We make connectors and shielding for network equipment.
A switch maker wants one shielded block, with its connectors, that takes twelve pluggable SFP+ modules in two tiers of six at the front of his main board.

1. Ports: 14.00 ±0.10 by 8.95 ±0.15 mm clear. A module is 13.55 by 8.55 and reaches 47.5 behind its stop at the mouth, meeting only springs.
2. Module card: 1.0 thick, 9.2 wide, its middle 2.75 above the belly, its edge 3.2 inside the module's rear. Two rows of ten pads at 0.8, offset 0.4. The rear is open below; its shoulder stands 2.25 above the card's middle.
3. Each contact carries 0.5 A at 3.3 V. Data pairs: 100 ohms ±10%, 10 Gb/s.
4. Latch post on the belly: triangular, 2.65 wide, 0.65 high (0.75 at most), its catching edge 2.45 to 2.65 behind the stop. The module's release reaches a catch up to 5.1 wide.
5. A latched module holds 90 N. Insertion takes at most 18 N, extraction 12.5 N. Modules are swapped live, by hand, without disturbing neighbours.
6. Panel opening: 86.75 by 25.4, 3.5 behind the stop. Shielding must be continuous from module to panel and board.
7. The board's top lies 12.65 below the opening's middle and starts 8 behind the stop. It is at least 1.57 thick. Available holes: plated 1.05 and 0.46, both ±0.05; plain 1.55. Nothing may reach beyond 68 behind the stop.
8. The block goes on last, over a populated board that should not be heated again. His line can screw, solder, or press with 5 kN.
9. Modules give off 1.5 W each. Air at 1 l/s may warm by 15 K. Cooling holes: at most 3 across, none in a port's first 10 mm.
10. Indoor use, -40 to 85 °C, plastics to V-0.
11. 200,000 a year, at €15 or less ex works.
12. Our works and suppliers cover moulding, die casting, machining, stamping, etching, plating, extrusion, wire forming, soldering, welding and automatic assembly.

## Design

Sizes are in mm. y runs back from the module's stop, and z up from midway between the tiers.

**What the panel opening leaves**

1. **Shared walls.** Six ports take 84.0 of the 86.75 width, which leaves 2.75. Six separate cages a tier, with walls of 0.25, need twelve walls, or 3.0, and don't fit. A casting with seven walls of 0.5 needs 3.5. Seven shared sheet walls of 0.25 take 1.75 and leave 0.5 a side for a spring contact. The column pitch is 14.25 and the body 85.75 wide.

2. **A 6.0 band between the tiers.** Two ports take 17.9 of the height, roof and floor 0.5, and the spring gaps 1.0. The remaining 6.0 is room for latches and air.

3. **Bare half-hard 304 stainless.** It is stiff at 0.25, needs no plating and can be welded. Plated copper alloy would add a process, against the price aim.

**Catching twelve modules**

4. **The lower modules go in upside down.** A latch tongue pushed fully clear sends its lip about 1.9 past the port's face. Under an upright lower module there is only 0.75 to the edge of the panel's opening, where the tongue would reach about 1.1. With both bellies towards the band, one U-shaped plate carries both tongues, and their lips still pass 2.2 apart.

5. **The tongue is 0.4 thick, 5.0 wide and 15.55 long.** It stands 0.8 proud. A module resting on the port's face, with the tallest post, pushes it down 1.56 with a little to spare. Root stress is 1.5 × 193,000 × 0.4 × 1.56 / 15.55² = 747 MPa, against a yield of 760. A length of 14 would give 922 MPa, and a thickness of 0.5 would give 934, so with a rigid root both fail.

6. **The hole's straight edge lies at 2.35.** Held to ±0.1, it just drops in front of the nearest post at 2.45. A pull of 90 N puts 90 / (1.6 × 0.4) = 141 MPa in the strips beside the hole.

**A grid that holds itself together**

7. **Folded tabs instead of screws or a soldered frame.** Six latch plates and five dividers interlock. The plates' tabs pass through the walls and are folded into the band, or outside at the ends. Tight lugs near the mouth carry the plates and earth them. One shell forms roof and sides. The floor plate clips on and stops at y = 46.4, so that the connectors reach the board.

**Closing the gap at the panel**

8. **Arched fingers in separate foil.** Fingers cut from the 0.25 shell would strain five times as much as fingers of 0.05 foil bent to the same shape. The foil is stainless spring steel 301. Sixty fingers stand 0.8 off the cage, and the opening presses them by 0.3. Two equal halves make the collar, one turned over.

**Onto the board without heat**

9. **Press-fit pins instead of solder.** Soldering would heat the populated board again. There are 48 cage pins and 240 contact tails, each with an eye that closes in its plated hole. I estimate at most 32 N a pin and 11 N a tail: 48 × 32 + 240 × 11 = 4.2 kN. Shoulders on the walls stop the stroke with the floor 0.45 above the board, which clears the folded tabs.

10. **Cheaper plastic follows.** With no oven to survive, the connector housing can be PBT-GF30 V0.

**Forty legs in one connector**

11. **Moulded wafers.** The highest legs drop 19.6 to the board. Stitched singly into a housing, a leg 0.2 × 0.6 buckles at about 4.5 N even with both ends clamped (4π² × 110,000 × 0.0004 / 19.6²), below the 11 N that its tail may need. So four contacts at a time are moulded into a wafer of PPS-GF40. Ten wafers, of two kinds in turn, fill a housing at 0.8 pitch. Each has its own seat, so thickness errors don't add up.

12. **Beams cut on edge.** Contacts are phosphor bronze, 0.2 thick, with gold at the crown. Opposed beams stand 0.3 apart, so a 1.0 card bends each by 0.35, for an estimated 0.6 N. Root stress is 6 × 0.6 × 7.43 / (0.2 × 0.6²) = 371 MPa.

13. **Legs 2.2 apart.** A quieter pitch of 5 would add 8.4 and bring the rear to 69.5, past the limit of 68. Neighbouring wafers stagger their tails by 1.1. In line at 0.8, the 0.46 holes would leave only 0.34 of board between them; staggered, they leave 0.9. Windows in the wafers put air beside the contacts and raise the impedance.

**Air**

14. **Holes of 2.0 in roof, floor, walls and latch plates.** The first starts at y = 10.5. The band and the spaces between the housings lead air to holes in the rear cover. The heat is 18 W, so 18 / (1.2 × 1.005 × 1) gives a rise of 14.9 K at 1 l/s and 20 °C.

**Making**

- Shell, floor plate, rear cover, dividers and latch plates: progressive dies. This asks for one thickness a piece, folds with an inside radius of one thickness, and pin legs no thinner than the strip.
- EMI springs: a fine progressive die, with large arch radii and flat areas for welds.
- Contacts: a high-speed die, four to a lead frame, plated in the reel.
- Wafers: moulded round the lead frames, reel to reel, with thin even walls.
- Housings: injection moulded and pulled along the port, with draft and cored walls.
- Bought parts: none, only strip and granulate.

**Assembly**

1. Mould the wafers and cut the lead frames' ties.
2. Push ten wafers into each housing from behind, kind A first.
3. Build the grid, plate and divider in turn, and fold the inner tabs.
4. Spring the shell over it from above, then clip the floor plate on from below.
5. Slide both EMI springs on from the front, weld them, and fold the outer tabs.
6. Load six connectors from behind.
7. Snap the rear cover on and fold the dividers' rear tabs.
8. Gauge ports and tongues, inspect the pins, and test continuity and insulation.

**Check against the brief**

- Port size: met, 14.00 × 8.95, and 8.88 high at the spring hooks.
- Module travel of 47.5: met by the nominal sizes, and to be tested with modules held towards the band, in both tiers. The connector's body starts at 48.0. A module with its belly on the latch plate has its shoulder at z = 3.0 + 2.75 + 2.25 = 8.0. The connector's nose reaches 7.95 at most and clears it by 0.05, or by 0.02 with the housing up against the roof. The tolerances must be summed before release. A nose of 8.15 would pass a centred module, but stand 0.15 in the way of this one. The lower nose has outer walls of 0.46, and of 0.27 at the chamfered front edge, which must be checked for strength and filling.
- Card fit: met for 1.0 × 9.2, in a slot still 1.15 × 9.4 at the card's edge. A thin card off centre halves the contact force.
- 0.5 A, 100 ohms and 10 Gb/s: to be tested. I estimate about 100 ohms.
- Latch post and catch width: met, with the hole's edge at 2.35 and a tongue of 5.0. With hole and post both at their limits, the edges are line to line.
- 90 N retention: to be tested. The tongue is at 141 MPa beside its hole.
- Insertion and extraction: to be tested. Card friction is about 20 × 0.6 × 0.3 = 3.6 N, before the latch and the module's own springs.
- Live swapping without disturbing neighbours: met. Each port has its own tongue and a straight path.
- Panel opening: met, 87.35 × 26.0 over the free fingers. Shielding is to be tested.
- Board position and holes: met at nominal size, with eyes of 1.2 and 0.56 for holes of 1.10 and 0.51 at most, and posts of 1.45 for 1.55. The front folded tabs clear the board by only 0.05, so their folds must be held within that.
- Depth: met, 61.05 over the rear tabs.
- No second heating: met. Press force of 5 kN: to be tested, at an estimated 4.2.
- Air rise of 15 K: to be tested, 14.9 K worked at 20 °C. Missed at 85 °C, where thinner air warms by 18 K: the buyer must be asked for just over 1.2 l/s there.
- Cooling holes: met, 2.0 across, none before y = 10.5.
- -40 to 85 °C: to be tested. V-0: not shown. The grades must be listed for it at the thinnest walls, such as the nose's 0.27.
- €15 at 200,000 a year: not costed, and due before release. Bare steel, PBT, folded tabs and springs that serve either way up all help.

Three weak spots stay open. The tongue works within 2% of yield if its root is rigid. Its stress must be worked out with thickness tolerance and repeated swaps, and the tongue lengthened if it fails. It presses a centred module with 2.5 N at most, and one lifted to the top of its play with less, so earthing there needs testing. The tabs that carry the connectors leave four windows 3.6 long in the side walls, larger than the cooling holes. They must be covered by longer laps on the rear cover.

design.py (build123d, millimetres) builds the pieces and their assembly, and ends with product, the parts list, where each made piece names the folder of its shop programs.

FILE: design.py
"""2x6 stacked SFP+ cage with six press-fit connectors.

The pieces are drawn with y = 0 at the mouth and z = 0 midway between the two tiers.
"""
from math import cos, radians, sin, tan

from build123d import *


# Cage. Each port is an SFP+ cage to SFF-8432: 14 x 8.95, for a module that enters 47.5.
T, R = 0.25, 0.25  # strip, and the radius inside its folds
GAP, PLAY, SLIT = 0.1, 0.03, 0.32
COLS, PORT_W, PORT_H, BAND, DEPTH = 6, 14, 8.95, 6, 60.7
PITCH = PORT_W + T
HALF_W, HALF_H = (COLS * PITCH + T) / 2, BAND / 2 + PORT_H + T
WALL_X, ROOF_Z, INNER_Z = HALF_W - T / 2, HALF_H - T / 2, HALF_H - T
BACK = DEPTH - T  # inner face of the rear cover
SHELL_L = BACK - R
COLUMNS = [(i - (COLS - 1) / 2) * PITCH for i in range(COLS)]
DIVIDERS = [x + PITCH / 2 for x in COLUMNS[:-1]]

# Vents
VENT_D, VENT_X, VENT_Y, VENT_PITCH, VENT_ROWS = 2, 3.8, 11.75, 4.25, 11
VENTS = [(x, VENT_Y + i * VENT_PITCH) for i in range(VENT_ROWS) for x in ((-VENT_X, VENT_X) if i % 2 else (0,))]
ODD_Y, EVEN_Y, LOW_VENT_Z = (11.5, 19.3, 27.3, 35.8, 44.2, 52.8), (15.5, 23.1, 32.2, 39.9, 48.7), -8.2
SIDE_ROWS = {9.6: ODD_Y[:4], 5.8: EVEN_Y[:4], 0: ODD_Y[1:], -5.8: ODD_Y[1:], LOW_VENT_Z: EVEN_Y}
SIDE_VENTS = [(y, z) for z, row in SIDE_ROWS.items() for y in row]
REAR_VENT_Z = (-6.8, -4.2, 2.2, 4.8)  # behind the air ways between the housings

# Board side: eye-of-the-needle pins for plated holes of 1.05, and contact tails for holes of 0.46
BOARD_Z = -HALF_H - 0.45  # clear of the folded tabs; the board's edge lies behind the lower EMI fingers
PIN = (1.2, 2.35, 0.3, 0.15)  # width, length, width of a leg, radius at the eye's ends
TAIL = (0.56, 1.6, 0.16, 0.03)
SHOULDER_W, SHOULDER_H, FOOT_Y, FOOT_L = 1.6, 1, 49.7, 2.8
PINS_Y = [10.7 + i * 7.7 for i in range(5)]
REAR_PINS_X = (-3.5, 0, 3.5)  # in each column

# Tabs, slots and catches
TAB_W, TAB_LEAD = 2.4, 0.25
DIVIDER_FOLD, PLATE_FOLD = (100, 0.25, 0.55), (105, 0.4, 0.55)  # angle, radius, flat; the radius is the least that 304 takes
SLOT_L, SLOT_W = TAB_W + GAP, T + GAP
ROOF_TABS_Y, END_TABS_Y = (11.4, 32.8, 51.1), (13.6, 26.7)
FLOOR_TABS_Y, REAR_TABS_Z = (ROOF_TABS_Y[0], 37.6), (-10, -1, 8)
INNER_TABS_Y, TAB_ROOM = [END_TABS_Y[0] + i * 7 for i in range(4)], 1.55  # neighbouring latch plates take turns in a divider's slots
LUGS_Y, LUG_W, BITE = (2, 4), 1.5, 0.04  # flush lugs, tight in their slots, carry and earth the latch plates at the mouth
KEYS = ((49.3, 7.6), (53.7, 4.8))  # roots of the tabs that carry the connectors; the first is set back from the module's end
KEY_W, KEY_L, KEY_WINDOW = 2.6, 1, (3.6, 2.2)
CATCH_W, CATCH_L, CATCH_ANGLE, CATCH_WINDOW = 1.4, 1.25, 11, (1.8, 1.45)  # a catch's end stays within the lap, and butts on the window's edge

# Latch plate. The tongue takes the SFF-8432 latch post, 2.65 x 2.6 x 0.65, which stands 2.5 behind the module's stop.
PLATE_T = 0.4  # also the radius inside its folds
PLATE_W, PLATE_Z, THROUGH = PORT_W - GAP / 2, (BAND - PLATE_T) / 2, T + GAP / 4
PLATE_L, TONGUE_ROOT = 38.8, 17.5
TONGUE_W, TONGUE_RISE, TONGUE_SWING = 5, 2.95, 5.75  # it presses a module with 1.5 to 2.5 N; swung off the tallest post, it bears 550 to 750 MPa
TONGUE_L = 15.55  # the lip ends behind the fold of the U
LIP_ANGLE, LIP_L = 65, 0.49  # its tip lies under the port's floor
HOLE_W, HOLE_Y, HOLE_L = 3.4, 2.35, 3.8  # its edge, held to 0.1, lies before the nearest post that SFF-8432 allows
NOTCH_W, NOTCH_H, SIDE_NOTCH = 6, 1.1, (0.3, 2)

# Floor plate
FLOOR_L, SKIRT_Y, SKIRT_H, SKIRT_CHAMFER = 46.4, 11.8, 3.1, 1
FLOOR_CATCHES_Y, FLOOR_CATCH_Z = (20.5, 35.9), -10.9
EAR_W, EAR_L, EAR_ANGLE = 3.4, 0.6, 25
CORNER_Y, CORNER_L = 3.2, 0.5  # a tab at each front corner stands in a notch of the wall, and bears the panel's push

# Rear cover
LAP, MITRE = 5.1, 2.1
COVER_CATCH_Y, COVER_CATCHES_X, COVER_CATCHES_Z = 58.7, (-32.4, -10.8, 10.8, 32.4), (7, -5.8)
PEGS_X, PEG_W = (-25.3, 0, 25.3), 1.8

# EMI spring, for a panel opening of 86.75 x 25.4, which presses the fingers by 0.3
FOIL, FOIL_R, SEAM = 0.05, 0.3, 0.1
FOIL_Y, FOIL_CORNER_Y, FOIL_TOP_Y, FOIL_SIDE_Y = 0.4, 9.8, 13, 15.4
FOIL_STEP_X, FOIL_SIDE_Z = (35.4, 37.6), 6.9
FINGER_Y, WINDOW_L, FINGER_GAP = 1.2, 5.1, 0.5
TOP_FINGERS, TOP_PITCH, SIDE_FINGERS, SIDE_PITCH, SIDE_MIDDLE = 4, 3.4, 3, 3.5, 5.9
ARCH_ANGLE, ARCH_R, TOE_R = 37, 3.3, 0.2  # one arc from root to toe spreads the strain: 0.6% at the crest in the panel
ARCH = (0.15, (ARCH_ANGLE, TOE_R), 0.06, (-2 * ARCH_ANGLE, ARCH_R), 0.06, (ARCH_ANGLE, TOE_R), 0.15)
HOOK_W, END_HOOK_W, HOOK_Y, HOOK_L, HOOK_R, HOOK_NOTCH = 1.2, 0.85, 0.3, 0.55, 4 * FOIL, (1.4, 0.25)
HOOK_RISE, HOOK_FLAT = 37, 0.06  # at the ports a hook is joggled outwards, so that its leg lies flat inside the wall
DOT_D, DOT_Y, REAR_DOT = 0.3, 0.9, (13, 1.6)  # holes for the laser's plug welds; round them the foil lies flat on the cage
BARB_Y, BARB_W, BARB_L, BARB_ANGLE = 7.6, 1.2, 0.9, 15

# Connector for the 20-way SFP card edge of SFF-8071: card 9.2 x 1, pads at 0.8, rows offset 0.4
CARD_Z = BAND / 2 + 2.95
CARD_SLOT, SLOT_END, LEAD_IN = (9.5, 1.25), 47.2, 0.3
WAYS, WAY_PITCH, ROW_SHIFT = 10, 0.8, 0.2
WAYS_X = [(i - (WAYS - 1) / 2) * WAY_PITCH for i in range(WAYS)]
ROWS = [(tier * CARD_Z, side) for tier in (1, -1) for side in (1, -1)]  # the card's height, and the row's side of it
DRAFT, RIB, KEY_PLAY = 0.5, 1, 0.15
BODY_W, BODY_Y, BODY_END, BODY_TOP = 11.2, 48, BACK - PLAY, INNER_Z - PLAY
NOSE_W, NOSE_Y, NOSE_CHAMFER = 11.1, PLATE_L + PLAY, 0.25
NOSE_H = 2 * (CARD_Z + 2)  # passes under the SFF-8432 module's rear shoulder, 2.25 or more from the card's middle, even with the belly on the latch plate
ROOM_W, ROOM_H, POCKET_H = 8.5, 15.2, 6.8  # at the rear face
GROOVE, GROOVE_DRAFT = (0.4, 1.4), 0.25  # width, and depth from the card's middle; each beam lies in a groove
FUNNEL, FUNNEL_Y, FUNNEL_TAPER = (0.6, 1.5), 46.8, 17  # by which its tip enters from behind
POST_D, POST_X, POST_Y, POST_L = 1.45, 6, 57.9, 2.9  # for plain holes of 1.55

# Wafers. Each has a seat of its own, so their thicknesses don't add up: a peg at the foot, and a guide in the roof.
WAFER_T, SEAT_W, WAFER_Y, SPUR_Y, SPUR_H = 0.78, 0.82, BODY_Y + RIB + PLAY, 43, 6.45
CEILINGS, FOOT_PEGS_Z = (11, 10.5), (-11.3, -9.5)  # of kinds A and B: A runs in a groove, B under the rib between two grooves
SEAT_TAPER, RAILS_Z, STACK_W = 7, (-11.5, 9.5), (WAYS - 1) * WAY_PITCH + SEAT_W + PLAY
LATCH_Y, LATCH_L, LATCH_H, LATCH_BARB = 56, 6.2, 0.8, (1.2, 0.35)  # an arm in the top edge snaps in front of the housing's roof
AIR_D, AIR_PITCHES = 1.5, (2.1, 6.3, 6.3, 2.1)  # windows left by the mould's clamp pins; close-set on the data rows, they give 100 ohms

# Contacts
LEAD_T, LEAD_W, LEAD_R, BEAM_Z = 0.2, 0.6, 1.2, 1
TOUCH_Y, TOUCH_Z, CROWN = 41.6, 0.15, (0.4, 0.15)  # the card bends each beam by 0.35, with 0.6 N; a thin card off centre by half that
TIP_L, TIP_Z, TIP_W, NECK_W = 1, 0.63, 0.2, 0.25
JOG_Y, JOG_ANGLE, JOG_R = 48.2, 20, 0.4
RUN_Y, RUN_PITCH, STAGGER, ANKLE_Z = 58.15, 2.2, 0.55, BOARD_Z + 1.5  # a pair's legs run side by side, and part equally at the foot

LIFT = POST_L - BOARD_Z
X, Y, Z = Vector(1, 0, 0), Vector(0, 1, 0), Vector(0, 0, 1)
ON_X, ON_Y, STANDING = (Align.CENTER, Align.MIN), (Align.MIN, Align.CENTER), (Align.CENTER, Align.CENTER, Align.MIN)


def leaf(root, along, out, width, *runs, t=T, lead_in=0):
    """A strip from the middle of its root: flats by their length, bends as (angle towards out, inside radius)."""
    side = Plane(root, x_dir=along, z_dir=along.cross(out))
    with BuildPart() as part:
        with BuildSketch(side):
            with BuildLine():
                at, way = Vector(), X
                for run in runs:
                    edge = JernArc(at, way, run[1] + t / 2, run[0]) if isinstance(run, tuple) else Line(at, at + way * run)
                    at, way = edge @ 1, edge % 1
            trace(line_width=t)
        extrude(amount=width / 2, both=True)
        if lead_in:
            corners = part.edges().filter_by(lambda edge: abs(edge.length - t) < 1e-6)
            chamfer(corners.sort_by_distance(side.from_local_coords(at))[:2], lead_in)
    return part.part


def tab(root, along, out, through, fold, folded, t=T):
    """A tapered tab that passes through sheet, and is then folded until its tip bears on it."""
    angle, radius, flat = fold
    stem = through - radius * sin(radians(angle)) - flat * cos(radians(angle))
    runs = (stem, (angle, radius), flat) if folded else (stem + radians(angle) * (radius + t / 2) + flat,)
    return leaf(root, along, out, TAB_W, *runs, t=t, lead_in=TAB_LEAD)


def catch(root, along, out):
    """A ramp that is cut free on three sides and raised: its opening, and the ramp."""
    return leaf(root, along, out, CATCH_W + 2 * SLIT, CATCH_L + 2 * SLIT), leaf(root, along, out, CATCH_W, (CATCH_ANGLE, R), CATCH_L)


def needle(width, length, leg, end_r):
    """A compliant pin, hanging from the board's surface. Its eye follows the flanks far into both tapers, so that only the legs meet the hole."""
    with BuildSketch() as sketch:
        with BuildLine():
            flank = ThreePointArc((0.3 * width, 0), (width / 2, -0.45 * length), (0.16 * width, -length))
            Line(flank @ 0, (0, 0))
            Line(flank @ 1, (0, -length))
            mirror(about=Plane.YZ)
        make_face()
        with BuildSketch(mode=Mode.SUBTRACT) as eye:
            with Locations(flank.arc_center):
                Circle(flank.radius - leg)
            mirror(about=Plane.YZ, mode=Mode.INTERSECT)
            ends = eye.vertices().sort_by(Axis.Y)
            fillet([ends.first, ends.last], end_r)
    return sketch.sketch


def board_pins(places):
    with BuildSketch() as sketch, Locations([(place, BOARD_Z) for place in places]):
        Rectangle(SHOULDER_W, SHOULDER_H, align=ON_X)
        add(needle(*PIN))
    return sketch.sketch


def wall(top, length, tabs_y, lugs_y):
    """What side walls and dividers share: a foot, vents, key windows, and slots for the latch plates."""
    with BuildSketch() as sketch:
        with Locations((0, -INNER_Z)):
            Rectangle(length, top + INNER_Z, align=Align.MIN)
        with Locations((FOOT_Y, BOARD_Z)):
            Rectangle(FOOT_L, SHOULDER_H, align=ON_X)
        with Locations(SIDE_VENTS):
            Circle(VENT_D / 2, mode=Mode.SUBTRACT)
        with Locations(*KEYS):
            Rectangle(*KEY_WINDOW, align=ON_X, mode=Mode.SUBTRACT)
        with Locations([(y, z) for y in tabs_y for z in (PLATE_Z, -PLATE_Z)]):
            Rectangle(SLOT_L, PLATE_T + GAP, mode=Mode.SUBTRACT)
        with Locations([(y, z) for y in lugs_y for z in (PLATE_Z, -PLATE_Z)]):
            Rectangle(LUG_W - BITE, PLATE_T + GAP / 2, mode=Mode.SUBTRACT)
    return sketch.sketch


def make_shell():
    side_top = INNER_Z - R
    with BuildPart() as shell:
        # right wall, with its fold, pins, keys and catches
        with BuildSketch(Plane.YZ.offset(WALL_X)):
            add(wall(side_top, SHELL_L, END_TABS_Y, LUGS_Y[:1]))
            with Locations((PINS_Y[0], -INNER_Z)):  # clears the floor plate's fold
                Rectangle(FLOOR_L + SLIT - PINS_Y[0], R, align=Align.MIN, mode=Mode.SUBTRACT)
            with Locations((CORNER_Y, -INNER_Z)):  # seats the floor plate's corner tab
                Rectangle(TAB_W + 2 * GAP, R + CORNER_L, align=ON_X, mode=Mode.SUBTRACT)
            add(board_pins(PINS_Y))
            with Locations((SHELL_L, 0)):
                Rectangle(DEPTH - SHELL_L, PEG_W, align=ON_Y)
            Rectangle(HOOK_NOTCH[1], SIDE_NOTCH[1], align=ON_Y, mode=Mode.SUBTRACT)
        extrude(amount=T / 2, both=True)
        add(leaf((WALL_X, SHELL_L / 2, side_top), Z, -X, SHELL_L, (90, R)))
        add([leaf((WALL_X, y, z), Z, -X, KEY_W, (90, R), KEY_L) for y, z in KEYS])
        openings, ramps = zip(*[catch((WALL_X, y, FLOOR_CATCH_Z), Z, X) for y in FLOOR_CATCHES_Y],
                              *[catch((WALL_X, COVER_CATCH_Y, z), -Y, X) for z in COVER_CATCHES_Z])
        add(openings, mode=Mode.SUBTRACT)
        add(ramps)
        mirror(about=Plane.YZ)
        # roof
        with BuildSketch(Plane.XY.offset(INNER_Z)):
            Rectangle(2 * (HALF_W - T - R), SHELL_L, align=ON_X)
            with Locations([(x, SHELL_L) for x in PEGS_X]):
                Rectangle(PEG_W, DEPTH - SHELL_L, align=ON_X)
            with Locations([(column + x, y) for column in COLUMNS for x, y in VENTS]):
                Circle(VENT_D / 2, mode=Mode.SUBTRACT)
            with Locations([(x, y) for x in DIVIDERS for y in ROOF_TABS_Y]):
                Rectangle(SLOT_W, SLOT_L, mode=Mode.SUBTRACT)
            with Locations([(x, 0) for x in DIVIDERS]):
                Rectangle(*HOOK_NOTCH, align=ON_X, mode=Mode.SUBTRACT)
        extrude(amount=T)
        openings, ramps = zip(*[catch((x, COVER_CATCH_Y, ROOF_Z), -Y, Z) for x in COVER_CATCHES_X])
        add(openings, mode=Mode.SUBTRACT)
        add(ramps)
    return shell.part


def make_divider(folded=True):
    with BuildPart() as divider:
        with BuildSketch(Plane.YZ):
            add(wall(INNER_Z, BACK, INNER_TABS_Y, LUGS_Y))
            add(board_pins(PINS_Y[1:]))
            with Locations((0, INNER_Z), (0, -INNER_Z), (BACK, INNER_Z)):  # room for the springs' hooks and the cover's fold
                Rectangle(2 * (HOOK_Y + HOOK_L + SLIT), 4 * GAP, mode=Mode.SUBTRACT)
        extrude(amount=T / 2, both=True)
        add([leaf((0, y, z), Z, side, KEY_W, (90, R), KEY_L) for (y, z), side in zip(KEYS, (X, -X))])  # a key to each side
        for way, tabs_y in ((Z, ROOF_TABS_Y), (-Z, FLOOR_TABS_Y)):  # the front tabs also trap the EMI springs
            add([tab(way * INNER_Z + Y * y, way, X, T + FOIL * (y < FOIL_TOP_Y), DIVIDER_FOLD, folded) for y in tabs_y])
        add([tab((0, BACK, z), Y, X, T, DIVIDER_FOLD, folded) for z in REAR_TABS_Z])  # they hold the rear cover shut, and keep it from buckling
    return divider.part


def make_latch_plate(end=False, folded=True):
    """The U between the tiers. Its tabs fold into the hollow behind a divider, or over the shell's wall at an end of the cage."""
    t = PLATE_T
    with BuildPart() as plate:
        for up in (1, -1):
            add(leaf((0, t / 2, 0), Z * up, Y, PLATE_W, BAND / 2 - 2 * t, (90, t), PLATE_L - 2 * t, t=t))
            with Locations((0, TONGUE_ROOT / 2, up * BAND / 2)):
                Box(NOTCH_W, TONGUE_ROOT, 2 * NOTCH_H, mode=Mode.SUBTRACT)
            add(leaf((0, TONGUE_ROOT, up * PLATE_Z), -Y, Z * up, TONGUE_W, (TONGUE_RISE, t), TONGUE_L, (-LIP_ANGLE, t), LIP_L, t=t))
            for side in (1, -1):
                edge, outer = Vector(side * PLATE_W / 2, 0, up * PLATE_Z), end and side == 1
                turn = int(side != up and not outer)
                add(leaf(edge + Y * LUGS_Y[turn], X * side, Z, LUG_W, THROUGH, t=t, lead_in=GAP))
                if outer:  # turned over, one piece serves both ends, and its tabs there point up
                    add([tab(edge + Y * y, X, -Z, THROUGH + FOIL * (y < FOIL_SIDE_Y), PLATE_FOLD, folded, t) for y in END_TABS_Y])
                else:  # tabs, and notches through which those of the neighbour are folded
                    add([tab(edge + Y * y, X * side, -Z * up, THROUGH, PLATE_FOLD, folded, t) for y in INNER_TABS_Y[turn::2]])
                    add([leaf(edge + Y * y, -X * side, Z, TAB_W + 2 * SLIT, TAB_ROOM, t=t) for y in INNER_TABS_Y[1 - turn :: 2]], mode=Mode.SUBTRACT)
        with BuildSketch():
            Polygon((-HOLE_W / 2, HOLE_Y), (HOLE_W / 2, HOLE_Y), (0, HOLE_Y + HOLE_L), align=None)
            with Locations([(x, y) for x, y in VENTS if TONGUE_ROOT + VENT_D < y < PLATE_L - VENT_D]):
                Circle(VENT_D / 2)
        extrude(amount=BAND, both=True, mode=Mode.SUBTRACT)
        with Locations((PLATE_W / 2, 0, 0), (-PLATE_W / 2, 0, 0)):
            Box(2 * SIDE_NOTCH[0], 4 * T, SIDE_NOTCH[1], mode=Mode.SUBTRACT)
    return plate.part


def make_floor_plate():
    half, foot, top = HALF_W - R, R - INNER_Z, SKIRT_H - HALF_H
    with BuildPart() as floor:
        # right skirt; flared ears lead it over the shell's catches
        with BuildSketch(Plane.YZ.offset(HALF_W)):
            Polygon((SKIRT_Y, foot), (FLOOR_L, foot), (FLOOR_L, top - SKIRT_CHAMFER), (FLOOR_L - SKIRT_CHAMFER, top), (SKIRT_Y + top - foot, top), align=None)
            with Locations([(y, LOW_VENT_Z) for y in EVEN_Y]):
                Circle(VENT_D / 2 + GAP, mode=Mode.SUBTRACT)
            with Locations([(y, FLOOR_CATCH_Z - GAP) for y in FLOOR_CATCHES_Y]):
                Rectangle(*CATCH_WINDOW, align=ON_X, mode=Mode.SUBTRACT)
        extrude(amount=T)
        add(leaf((half, (SKIRT_Y + FLOOR_L) / 2, -ROOF_Z), X, Z, FLOOR_L - SKIRT_Y, (90, R)))
        add([leaf((HALF_W + T / 2, y, top), Z, X, EAR_W, GAP, (EAR_ANGLE, R), EAR_L) for y in FLOOR_CATCHES_Y])
        add(leaf((half - T, CORNER_Y, -ROOF_Z), X, Z, TAB_W, (90, R), CORNER_L))
        mirror(about=Plane.YZ)
        # floor
        with BuildSketch(Plane.XY.offset(-HALF_H)):
            Rectangle(2 * half, FLOOR_L, align=ON_X)
            with Locations((half, CORNER_Y), (-half, CORNER_Y)):
                Rectangle(2 * T, TAB_W + 2 * SLIT, mode=Mode.SUBTRACT)
            with Locations([(column + x, y) for column in COLUMNS for x, y in VENTS if FOIL_TOP_Y < y < FLOOR_L - VENT_D]):
                Circle(VENT_D / 2, mode=Mode.SUBTRACT)
            with Locations([(x, y) for x in DIVIDERS for y in FLOOR_TABS_Y]):
                Rectangle(SLOT_W, SLOT_L, mode=Mode.SUBTRACT)
            with Locations([(x, y) for x in DIVIDERS for y in PINS_Y[1:]]):
                Rectangle(SLOT_W, SHOULDER_W + 2 * GAP, mode=Mode.SUBTRACT)
            with Locations([(x, 0) for x in DIVIDERS]):
                Rectangle(*HOOK_NOTCH, align=ON_X, mode=Mode.SUBTRACT)
        extrude(amount=T)
        with Locations([(x, y, -HALF_H) for x in (HALF_W, -HALF_W) for y in PINS_Y[1:]]):  # the side pins pass through the folds
            Box(2 * (R + GAP), SHOULDER_W + 3 * GAP, 2 * (T + R + GAP), mode=Mode.SUBTRACT)
    return floor.part

def make_rear_cover():
    half, top, lap_y = HALF_W - R, HALF_H - R, DEPTH - LAP
    span, side_top = half - R, top - R
    window_y = COVER_CATCH_Y + GAP - CATCH_WINDOW[1] / 2
    with BuildPart() as cover:
        # right lap
        add(leaf((half, DEPTH - T / 2, (side_top - INNER_Z) / 2), X, -Y, side_top + INNER_Z, (90, R)))
        with BuildSketch(Plane.YZ.offset(HALF_W)):
            Polygon((lap_y, -INNER_Z), (SHELL_L, -INNER_Z), (SHELL_L, side_top), (lap_y, side_top - MITRE), align=None)
            with Locations([(window_y, z) for z in COVER_CATCHES_Z]):
                Rectangle(*CATCH_WINDOW, rotation=90, mode=Mode.SUBTRACT)
        extrude(amount=T)
        mirror(about=Plane.YZ)
        # top lap
        add(leaf((0, DEPTH - T / 2, top), Z, -Y, 2 * span, (90, R)))
        with BuildSketch(Plane.XY.offset(HALF_H)):
            Polygon((MITRE - span, lap_y), (span - MITRE, lap_y), (span, SHELL_L), (-span, SHELL_L), align=None)
            with Locations([(x, window_y) for x in COVER_CATCHES_X]):
                Rectangle(*CATCH_WINDOW, mode=Mode.SUBTRACT)
        extrude(amount=T)
        # rear wall
        with BuildSketch(Plane.XZ.offset(-DEPTH)):
            with Locations((0, -HALF_H)):
                Rectangle(2 * half, top + HALF_H, align=ON_X)
            add(board_pins([column + x for column in COLUMNS for x in REAR_PINS_X]))
            with Locations([(x, z) for x in DIVIDERS for z in REAR_VENT_Z]):
                Circle(VENT_D / 2, mode=Mode.SUBTRACT)
            with Locations([(x, z) for x in DIVIDERS for z in REAR_TABS_Z]):
                Rectangle(SLOT_W, SLOT_L, mode=Mode.SUBTRACT)
        extrude(amount=T)
        # the shell's pegs stand in notches of the folds
        notch = 2 * (T + R + GAP)
        with Locations([(x, DEPTH, HALF_H + T) for x in PEGS_X]):
            Box(PEG_W + 2 * GAP, notch, notch, mode=Mode.SUBTRACT)
        with Locations([(x, DEPTH, 0) for x in (HALF_W + T, -HALF_W - T)]):
            Box(notch, notch, PEG_W + 2 * GAP, mode=Mode.SUBTRACT)
    return cover.part


def make_emi_spring():
    """The upper half of the collar that touches the panel; turned over, it is the lower half."""
    half, top = HALF_W - FOIL_R, HALF_H - FOIL_R
    side_x, top_z = HALF_W + FOIL / 2, HALF_H + FOIL / 2
    fingers_x = [column + (i - (TOP_FINGERS - 1) / 2) * TOP_PITCH for column in COLUMNS for i in range(TOP_FINGERS)]
    fingers_z = [SIDE_MIDDLE + (i - (SIDE_FINGERS - 1) / 2) * SIDE_PITCH for i in range(SIDE_FINGERS)]
    hook, joggle = ((-180, HOOK_R), HOOK_L), ((HOOK_RISE, HOOK_R), HOOK_FLAT, (-HOOK_RISE, HOOK_R), HOOK_FLAT)
    root_y = HOOK_Y + (2 * HOOK_R + FOIL) * sin(radians(HOOK_RISE)) + HOOK_FLAT * (1 + cos(radians(HOOK_RISE)))
    with BuildPart() as spring:
        # right leg
        with BuildSketch(Plane.YZ.offset(HALF_W)):
            Polygon((FOIL_Y, SEAM / 2), (FOIL_SIDE_Y, SEAM / 2), (FOIL_SIDE_Y, FOIL_SIDE_Z), (FOIL_CORNER_Y, top), (FOIL_Y, top), align=None)
            with Locations((FINGER_Y, SIDE_MIDDLE)):
                Rectangle(WINDOW_L, SIDE_FINGERS * SIDE_PITCH + FINGER_GAP, align=ON_Y, mode=Mode.SUBTRACT)
            with Locations((BARB_Y, SIDE_MIDDLE)):
                Rectangle(BARB_L + 2 * GAP, BARB_W + 2 * GAP, align=ON_Y, mode=Mode.SUBTRACT)
            with Locations((END_TABS_Y[0] - SLOT_L / 2, PLATE_Z)):
                Rectangle(2 * SLOT_L, PLATE_T + GAP, align=ON_Y, mode=Mode.SUBTRACT)
            with Locations(REAR_DOT, *[(DOT_Y, z) for z in fingers_z]):
                Circle(DOT_D / 2, mode=Mode.SUBTRACT)
        extrude(amount=FOIL)
        add(leaf((side_x, (FOIL_Y + FOIL_CORNER_Y) / 2, top), Z, -X, FOIL_CORNER_Y - FOIL_Y, (90, FOIL_R), t=FOIL))
        add([leaf((side_x, FINGER_Y, z), Y, X, SIDE_PITCH - FINGER_GAP, *ARCH, t=FOIL) for z in fingers_z])
        add(leaf((side_x, BARB_Y, SIDE_MIDDLE), Y, X, BARB_W, (BARB_ANGLE, FOIL_R), BARB_L, t=FOIL))
        add(leaf((side_x, FOIL_Y, (SEAM + END_HOOK_W) / 2), -Y, X, END_HOOK_W, FOIL_Y - HOOK_Y, *hook, t=FOIL))
        mirror(about=Plane.YZ)
        # band across the top, hooked round the cage's front edge at each divider
        with BuildSketch(Plane.XY.offset(HALF_H)):
            right = [(half, FOIL_Y), (half, FOIL_CORNER_Y), (FOIL_STEP_X[1], FOIL_CORNER_Y), (FOIL_STEP_X[0], FOIL_TOP_Y)]
            Polygon(*right, *[(-x, y) for x, y in reversed(right)], align=None)
            with Locations([(column, FINGER_Y) for column in COLUMNS]):
                Rectangle(TOP_FINGERS * TOP_PITCH, WINDOW_L, align=ON_X, mode=Mode.SUBTRACT)
            with Locations([(x, ROOF_TABS_Y[0] - SLOT_L / 2) for x in DIVIDERS]):
                Rectangle(SLOT_W, 2 * SLOT_L, align=ON_X, mode=Mode.SUBTRACT)
            with Locations([(x, 0) for x in DIVIDERS]):
                Rectangle(HOOK_W + 2 * GAP, root_y, align=ON_X, mode=Mode.SUBTRACT)
            with Locations([(x, DOT_Y) for x in fingers_x]):
                Circle(DOT_D / 2, mode=Mode.SUBTRACT)
        extrude(amount=FOIL)
        add([leaf((x, FINGER_Y, top_z), Y, Z, TOP_PITCH - FINGER_GAP, *ARCH, t=FOIL) for x in fingers_x])
        add([leaf((x, root_y, top_z), -Y, Z, HOOK_W, *joggle, *hook, t=FOIL) for x in DIVIDERS])
    return spring.part


def drafted(start, end, width, height, *places, taper=DRAFT):
    """Blocks about their middles (x, z), which narrow from one y to another."""
    way = 1 if end < start else -1
    with BuildPart() as blocks:
        with BuildSketch(), Locations([(way * x, z) for x, z in places]):
            Rectangle(width, height)
        extrude(amount=abs(end - start), taper=taper)
    return Plane(Y * start, x_dir=X * way, z_dir=-Y * way).location * blocks.part


def row_shift(row):
    return ROW_SHIFT if row % 2 else -ROW_SHIFT


def grooves(start, end, width, depth, taper):
    """One for each beam, from within its card's slot outwards."""
    mouth = CARD_SLOT[1] / 3
    places = [(x + row_shift(row), z + side * (depth + mouth) / 2) for row, (z, side) in enumerate(ROWS) for x in WAYS_X]
    return drafted(start, end, width, depth - mouth, *places, taper=taper)


def card_slots():
    """What the mould's front half forms in the nose: two slots with their lead-ins and grooves."""
    tiers = (0, CARD_Z), (0, -CARD_Z)
    with BuildPart() as slots:
        add(drafted(NOSE_Y, SLOT_END, *CARD_SLOT, *tiers))
        add(drafted(NOSE_Y, NOSE_Y + 2 * LEAD_IN, *[size + 2 * LEAD_IN for size in CARD_SLOT], *tiers, taper=30))
        add(grooves(NOSE_Y, FUNNEL_Y, *GROOVE, GROOVE_DRAFT))
    return slots.part


def wafer_room():
    """The hollow of a housing, open behind and below, with the wafers' seats. Rails and guides have no draft."""
    top, bottom = CEILINGS[1] + (BODY_END - LATCH_Y) * tan(radians(DRAFT)), BOARD_Z - RIB
    with BuildPart() as room:
        add(drafted(BODY_END, BODY_Y + RIB, ROOM_W, top - bottom, (0, (top + bottom) / 2)))
        add(drafted(BODY_END, SLOT_END, ROOM_W, ROOM_H, (0, 0)))
        add(drafted(BODY_END, NOSE_Y + RIB, ROOM_W, POCKET_H, (0, 0)))
        add(grooves(SLOT_END, FUNNEL_Y, *FUNNEL, FUNNEL_TAPER))
        add(drafted(BODY_END, LATCH_Y, SEAT_W, RIB, *[(x, CEILINGS[0] - RIB / 2) for x in WAYS_X[::2]], taper=0))
        seats = [(x, FOOT_PEGS_Z[i % 2]) for i, x in enumerate(WAYS_X)]
        flare = 2 * RIB * tan(radians(SEAT_TAPER))
        add(drafted(BODY_Y + RIB, BODY_Y, SEAT_W + flare, RIB + 2 * PLAY + flare, *seats, taper=SEAT_TAPER))
        with Locations([(side * (STACK_W + RIB) / 2, POST_Y, z) for side in (1, -1) for z in RAILS_Z]):
            Box(RIB, 2 * (POST_Y - BODY_Y - RIB), RIB, mode=Mode.SUBTRACT)
    return room.part


def make_housing():
    """Latch plate, keys and rear cover shut it in; the cage's roof bears on it to press its tails into the board."""
    ribs_z = (*[z + R + T + KEY_PLAY for _, z in KEYS], BOARD_Z)
    with BuildPart() as housing:
        for end in (BODY_Y, BODY_END):  # the mould parts through the posts
            add(drafted(POST_Y, end, BODY_W, BODY_TOP - BOARD_Z, (0, (BODY_TOP + BOARD_Z) / 2)))
            add(drafted(POST_Y, end, PORT_W - 2 * GAP, RIB, *[(0, z + RIB / 2) for z in ribs_z]))
            add(drafted(POST_Y, end, PORT_W - 2 * (R + GAP), RIB, (0, BODY_TOP - RIB / 2)))  # clears the shell's folds
        add(drafted(BODY_Y, NOSE_Y, NOSE_W, NOSE_H, (0, 0)))
        chamfer(housing.edges().group_by(Axis.Y)[0].filter_by(Axis.X), NOSE_CHAMFER)
        with Locations([(x, POST_Y, BOARD_Z - POST_L) for x in (POST_X, -POST_X)]):
            Cylinder(POST_D / 2, POST_L + RIB / 2, align=STANDING)
        chamfer(housing.edges().group_by(Axis.Z)[0], LEAD_IN)
        add(wafer_room(), mode=Mode.SUBTRACT)
        add(card_slots(), mode=Mode.SUBTRACT)
        add(drafted(BODY_Y, LATCH_Y, ROOM_W + GAP, 4 * RIB, (0, CEILINGS[1] - LEAD_IN + 2 * RIB)), mode=Mode.SUBTRACT)  # open over the latches
    return housing.part


def lead_run(row):
    """The middle line (y, z) of a row's contacts, from the wafer's face to the ankle."""
    card, side = ROWS[row]
    y, z = RUN_Y - row * RUN_PITCH, card + side * BEAM_Z
    with BuildLine() as run:
        FilletPolyline((WAFER_Y, z), (y, z), (y, ANKLE_Z), radius=LEAD_R)
    return run.wire()


def tail_place(row, kind):
    return RUN_Y - row * RUN_PITCH + (STAGGER if kind else -STAGGER)


def make_contact(row, kind):
    """Beam, run and tail, blanked on edge. Row 0 is the highest; kind 0 belongs to wafer A, kind 1 to wafer B."""
    card, side = ROWS[row]
    run, tail_y = lead_run(row), tail_place(row, kind)
    inner, outer = BEAM_Z - LEAD_W / 2, BEAM_Z + LEAD_W / 2
    tip_y, neck_y = TOUCH_Y - TIP_L, TOUCH_Y + TIP_L
    crown = [(TOUCH_Y + i * CROWN[0], TOUCH_Z + abs(i) * CROWN[1]) for i in (1, 0, -1)]
    flanks = [crown[2], (tip_y, TIP_Z), (tip_y, TIP_Z + TIP_W), (TOUCH_Y, TOUCH_Z + CROWN[0]), (neck_y, inner + NECK_W), (SLOT_END, outer),
              (WAFER_Y, outer), (WAFER_Y, inner), (neck_y, inner), crown[0]]
    ankle = [((run @ 1).X, ANKLE_Z), (tail_y, ANKLE_Z - 2 * STAGGER), (tail_y, BOARD_Z)]
    jog = (ROW_SHIFT - (2 * JOG_R + LEAD_T) * (1 - cos(radians(JOG_ANGLE)))) / sin(radians(JOG_ANGLE))
    with BuildPart() as contact:
        with BuildSketch(Plane.YZ):
            trace(run, line_width=LEAD_W)
            Polygon(*[(y - LEAD_W / 2, z) for y, z in ankle], *[(y + LEAD_W / 2, z) for y, z in ankle[::-1]], align=None)
            with BuildLine():
                ThreePointArc(*[(y, card + side * z) for y, z in crown])
                Polyline(*[(y, card + side * z) for y, z in flanks])
            make_face()
            with Locations((tail_y, BOARD_Z)):
                add(needle(*TAIL))
        extrude(amount=WAY_PITCH, both=True)
        # the beam is jogged sideways to the pads of its row
        runs = (DEPTH - JOG_Y, (JOG_ANGLE, JOG_R), jog, (-JOG_ANGLE, JOG_R), JOG_Y - NOSE_Y)
        add(leaf(Y * DEPTH, -Y, (X * row_shift(row)).normalized(), 2 * LIFT, *runs, t=LEAD_T), mode=Mode.INTERSECT)
    return contact.part


def make_wafer(kind):
    """Moulded round the four contacts of one lead frame. Its spur sits in the housing's nose, and its top edge bears on the roof."""
    foot, top, spur, hook = BOARD_Z + GAP, CEILINGS[kind] - PLAY, SPUR_H / 2, LATCH_Y - PLAY
    slit_z = top - LATCH_H - WAFER_T / 2
    with BuildPart() as wafer:
        with BuildSketch(Plane.YZ) as outline:
            Polygon((WAFER_Y, foot), (BODY_END, foot), (BODY_END, top), (WAFER_Y + LEAD_IN, top), (WAFER_Y, top - LEAD_IN),
                    (WAFER_Y, spur), (SPUR_Y, spur), (SPUR_Y, -spur), (WAFER_Y, -spur), align=None)
            chamfer(outline.vertices().group_by(Axis.X)[0], LEAD_IN)
            with Locations((WAFER_Y - RIB / 2, FOOT_PEGS_Z[kind])):
                Rectangle(RIB, RIB)
            # latch arm
            Polygon((hook - LATCH_BARB[0], top), (hook, top), (hook, top + LATCH_BARB[1]), align=None)
            with Locations((hook + (WAFER_T - LATCH_L) / 2, slit_z)):
                SlotOverall(LATCH_L + WAFER_T, WAFER_T, mode=Mode.SUBTRACT)
            with Locations((hook, slit_z)):
                Rectangle(WAFER_T, 2 * RIB, align=Align.MIN, mode=Mode.SUBTRACT)
            for run, pitch in zip(map(lead_run, range(len(ROWS))), AIR_PITCHES):
                with Locations([run @ ((AIR_D + i * pitch) / run.length) for i in range(int((run.length - 1.5 * AIR_D) / pitch) + 1)]):
                    Circle(AIR_D / 2, mode=Mode.SUBTRACT)
        extrude(amount=WAFER_T / 2, both=True)
        add([make_contact(row, kind) for row in range(len(ROWS))], mode=Mode.SUBTRACT)
    return wafer.part


if __name__ == "__main__":
    up, over = Location((0, 0, LIFT)), Rot(0, 180, 0)
    columns = [up * Location((x, 0, 0)) for x in COLUMNS]
    odd, even = ([column * Location((x, 0, 0)) for column in columns for x in WAYS_X[first::2]] for first in (0, 1))
    divider, plate, end_plate = make_divider(), make_latch_plate(), make_latch_plate(end=True)
    spring, housing, wafer_a, wafer_b = make_emi_spring(), make_housing(), make_wafer(0), make_wafer(1)
    contact_a, contact_b = ([make_contact(row, kind) for row in range(len(ROWS))] for kind in (0, 1))
    assembly = Compound(children=[
        up * make_shell(),  # Shell-1
        *[up * Location((x, 0, 0)) * divider for x in DIVIDERS],  # Divider
        *[column * plate for column in columns[1:-1]],  # Latch plate
        columns[0] * over * end_plate,  # End latch plate-1
        columns[-1] * end_plate,  # End latch plate-2
        up * make_floor_plate(),  # Floor plate-1
        up * make_rear_cover(),  # Rear cover-1
        up * spring,  # EMI spring-1
        up * over * spring,  # EMI spring-2
        *[column * housing for column in columns],  # Housing
        *[place * wafer_a for place in odd],  # Wafer A
        *[place * wafer_b for place in even],  # Wafer B
        *[place * contact_a[0] for place in odd],  # Contact A1
        *[place * contact_a[1] for place in odd],  # Contact A2
        *[place * contact_a[2] for place in odd],  # Contact A3
        *[place * contact_a[3] for place in odd],  # Contact A4
        *[place * contact_b[0] for place in even],  # Contact B1
        *[place * contact_b[1] for place in even],  # Contact B2
        *[place * contact_b[2] for place in even],  # Contact B3
        *[place * contact_b[3] for place in even],  # Contact B4
    ])

    plates = ["End latch plate-1", *[f"Latch plate-{i}" for i in range(1, COLS - 1)], "End latch plate-2"]
    dividers = [f"Divider-{i}" for i in range(1, COLS)]
    walls = ["Shell-1", *dividers, "Shell-1"]
    springs = ["EMI spring-1", "EMI spring-2"]
    contacts = [f"Contact {kind}{row + 1}" for kind in "AB" for row in range(len(ROWS))]
    wafers = [f"Wafer {'AB'[i % 2]}-{i // 2 + 1}" for i in range(COLS * WAYS)]
    leads = {wafer: [f"Contact {'AB'[i % 2]}{row + 1}-{i // 2 + 1}" for row in range(len(ROWS))] for i, wafer in enumerate(wafers)}

    def pieces(names, material, finish, **words):
        return {name: {"folder": name.lower().replace(" ", "_"), "material": material, "finish": finish, **words} for name in names}

    def connector(column):
        stack = wafers[column * WAYS : (column + 1) * WAYS]
        # each wafer is injected round its contacts; its way is the mould's pull
        moulded = [{"group": wafer, "steps": [{"put": leads[wafer]}, {"put": [wafer], "from": [1, 0, 0], "travel": 2}]} for wafer in stack]
        loaded = [{"put": [f"@{wafer}"], "from": [0, 1, 0], "travel": 22} for wafer in stack[::2] + stack[1::2]]
        return {"group": f"connector {column + 1}", "steps": [*moulded, {"put": [f"Housing-{column + 1}"]}, *loaded]}

    def tongue(column, tier):
        way = 1 if tier == "upper" else -1
        own = -way if column == 0 else way  # the first plate is turned over
        low, high = sorted((own * (BAND / 2 - 2 * PLATE_T), own * (BAND / 2 + NOTCH_H)))
        half = (TONGUE_W + NOTCH_W) / 4
        return {"name": f"{tier} latch {column + 1}", "of": plates[column], "box": [[-half, 0, low], [half, TONGUE_ROOT, high]],
                "at": [COLUMNS[column], TONGUE_ROOT, LIFT + way * PLATE_Z], "axis": [way, 0, 0], "range": [0, TONGUE_SWING]}

    tiers = [[tongue(column, tier) for column in range(COLS)] for tier in ("upper", "lower")]
    product = {
        "name": "2x6 stacked SFP+ cage",
        "yearly": 200000,
        "pieces": {
            # the 304 is half hard, and yields at 760 MPa
            **pieces(["Shell", "Floor plate", "Rear cover"], "stainless steel 304", "stainless steel"),
            **pieces(["Divider", "Latch plate", "End latch plate"], "stainless steel 304", "stainless steel", set=True),
            **pieces(["EMI spring"], "stainless spring steel 301", "stainless steel", flexible=True),
            **pieces(["Housing"], "PBT-GF30 V0", "black plastic"),
            **pieces(["Wafer A", "Wafer B"], "PPS-GF40", "black plastic"),
            **pieces(contacts, "phosphor bronze", "gold"),
        },
        "bodies": {"cage": ["Shell-1"]},
        "joins": [
            # tabs that pass through slots and are folded over, not upset
            *[[copy, sheet, "stake"] for copy in dividers for sheet in ("Shell-1", "Floor plate-1", "Rear cover-1")],
            *[[copy, walls[column + side], "stake"] for column, copy in enumerate(plates) for side in (0, 1)],
            # windows that ride over the shell's catches
            ["Floor plate-1", "Shell-1", "snap"],
            ["Rear cover-1", "Shell-1", "snap"],
            # laser spots, one at each finger, not a seam
            *[[copy, "Shell-1", "weld"] for copy in springs],
            [springs[1], "Floor plate-1", "weld"],
            *[[wafer, lead, "overmould"] for wafer in wafers for lead in leads[wafer]],
            *[[wafer, f"Housing-{i // WAYS + 1}", "snap"] for i, wafer in enumerate(wafers)],
        ],
        "limbs": [*tiers[0], *tiers[1]],
        "order": [
            *[connector(column) for column in range(COLS)],
            # the inner tabs are folded from above and below, which makes the grid rigid
            {"group": "grid", "steps": [{"put": [plates[0]]},
                                        *[{"put": [copy], "from": [1, 0, 0], "travel": 5} for pair in zip(dividers, plates[1:]) for copy in pair]]},
            {"put": ["@grid"]},
            {"put": ["Shell-1"], "from": [0, 0, 1], "travel": 30},  # its walls are sprung open, and close over the end plates' straight tabs
            {"put": ["Floor plate-1"], "from": [0, 0, -1], "travel": 8},
            *[{"put": [copy], "from": [0, -1, 0], "travel": 17} for copy in springs],
            *[{"put": [f"@connector {column + 1}"], "from": [0, 1, 0], "travel": 25} for column in range(COLS)],
            {"put": ["Rear cover-1"], "from": [0, 1, 0], "travel": 7},
        ],
        "show": [{"move": {limb["name"]: angle for limb in tier}, "seconds": 1.5} for tier in tiers for angle in (TONGUE_SWING, 0)],
        "stands": False,
        "mounted": ["Shell-1"],  # the board also grips the pins of the dividers, rear cover and contacts
        "part_of": "network switch",
        "spec": {
            "mates": [["Shell-1", "SFP cage"]],
            "size": [87.55, None, None],
            "air": {"in": [0, -1, 0], "watts": 18, "rise": 15},  # twelve modules of 1.5 W, in the host's air
            "amps": {f"{name}-1": 0.5 for name in contacts},  # the rating of every contact; one of each kind is named
            "volts": 3.3,
            "celsius": [-40, 85],
            # a pull on a latched module
            "loads": [{"on": plates[2], "newtons": 90, "way": [0, -1, 0], "at": [COLUMNS[2], HOLE_Y, LIFT + BAND / 2]}],
        },
    }
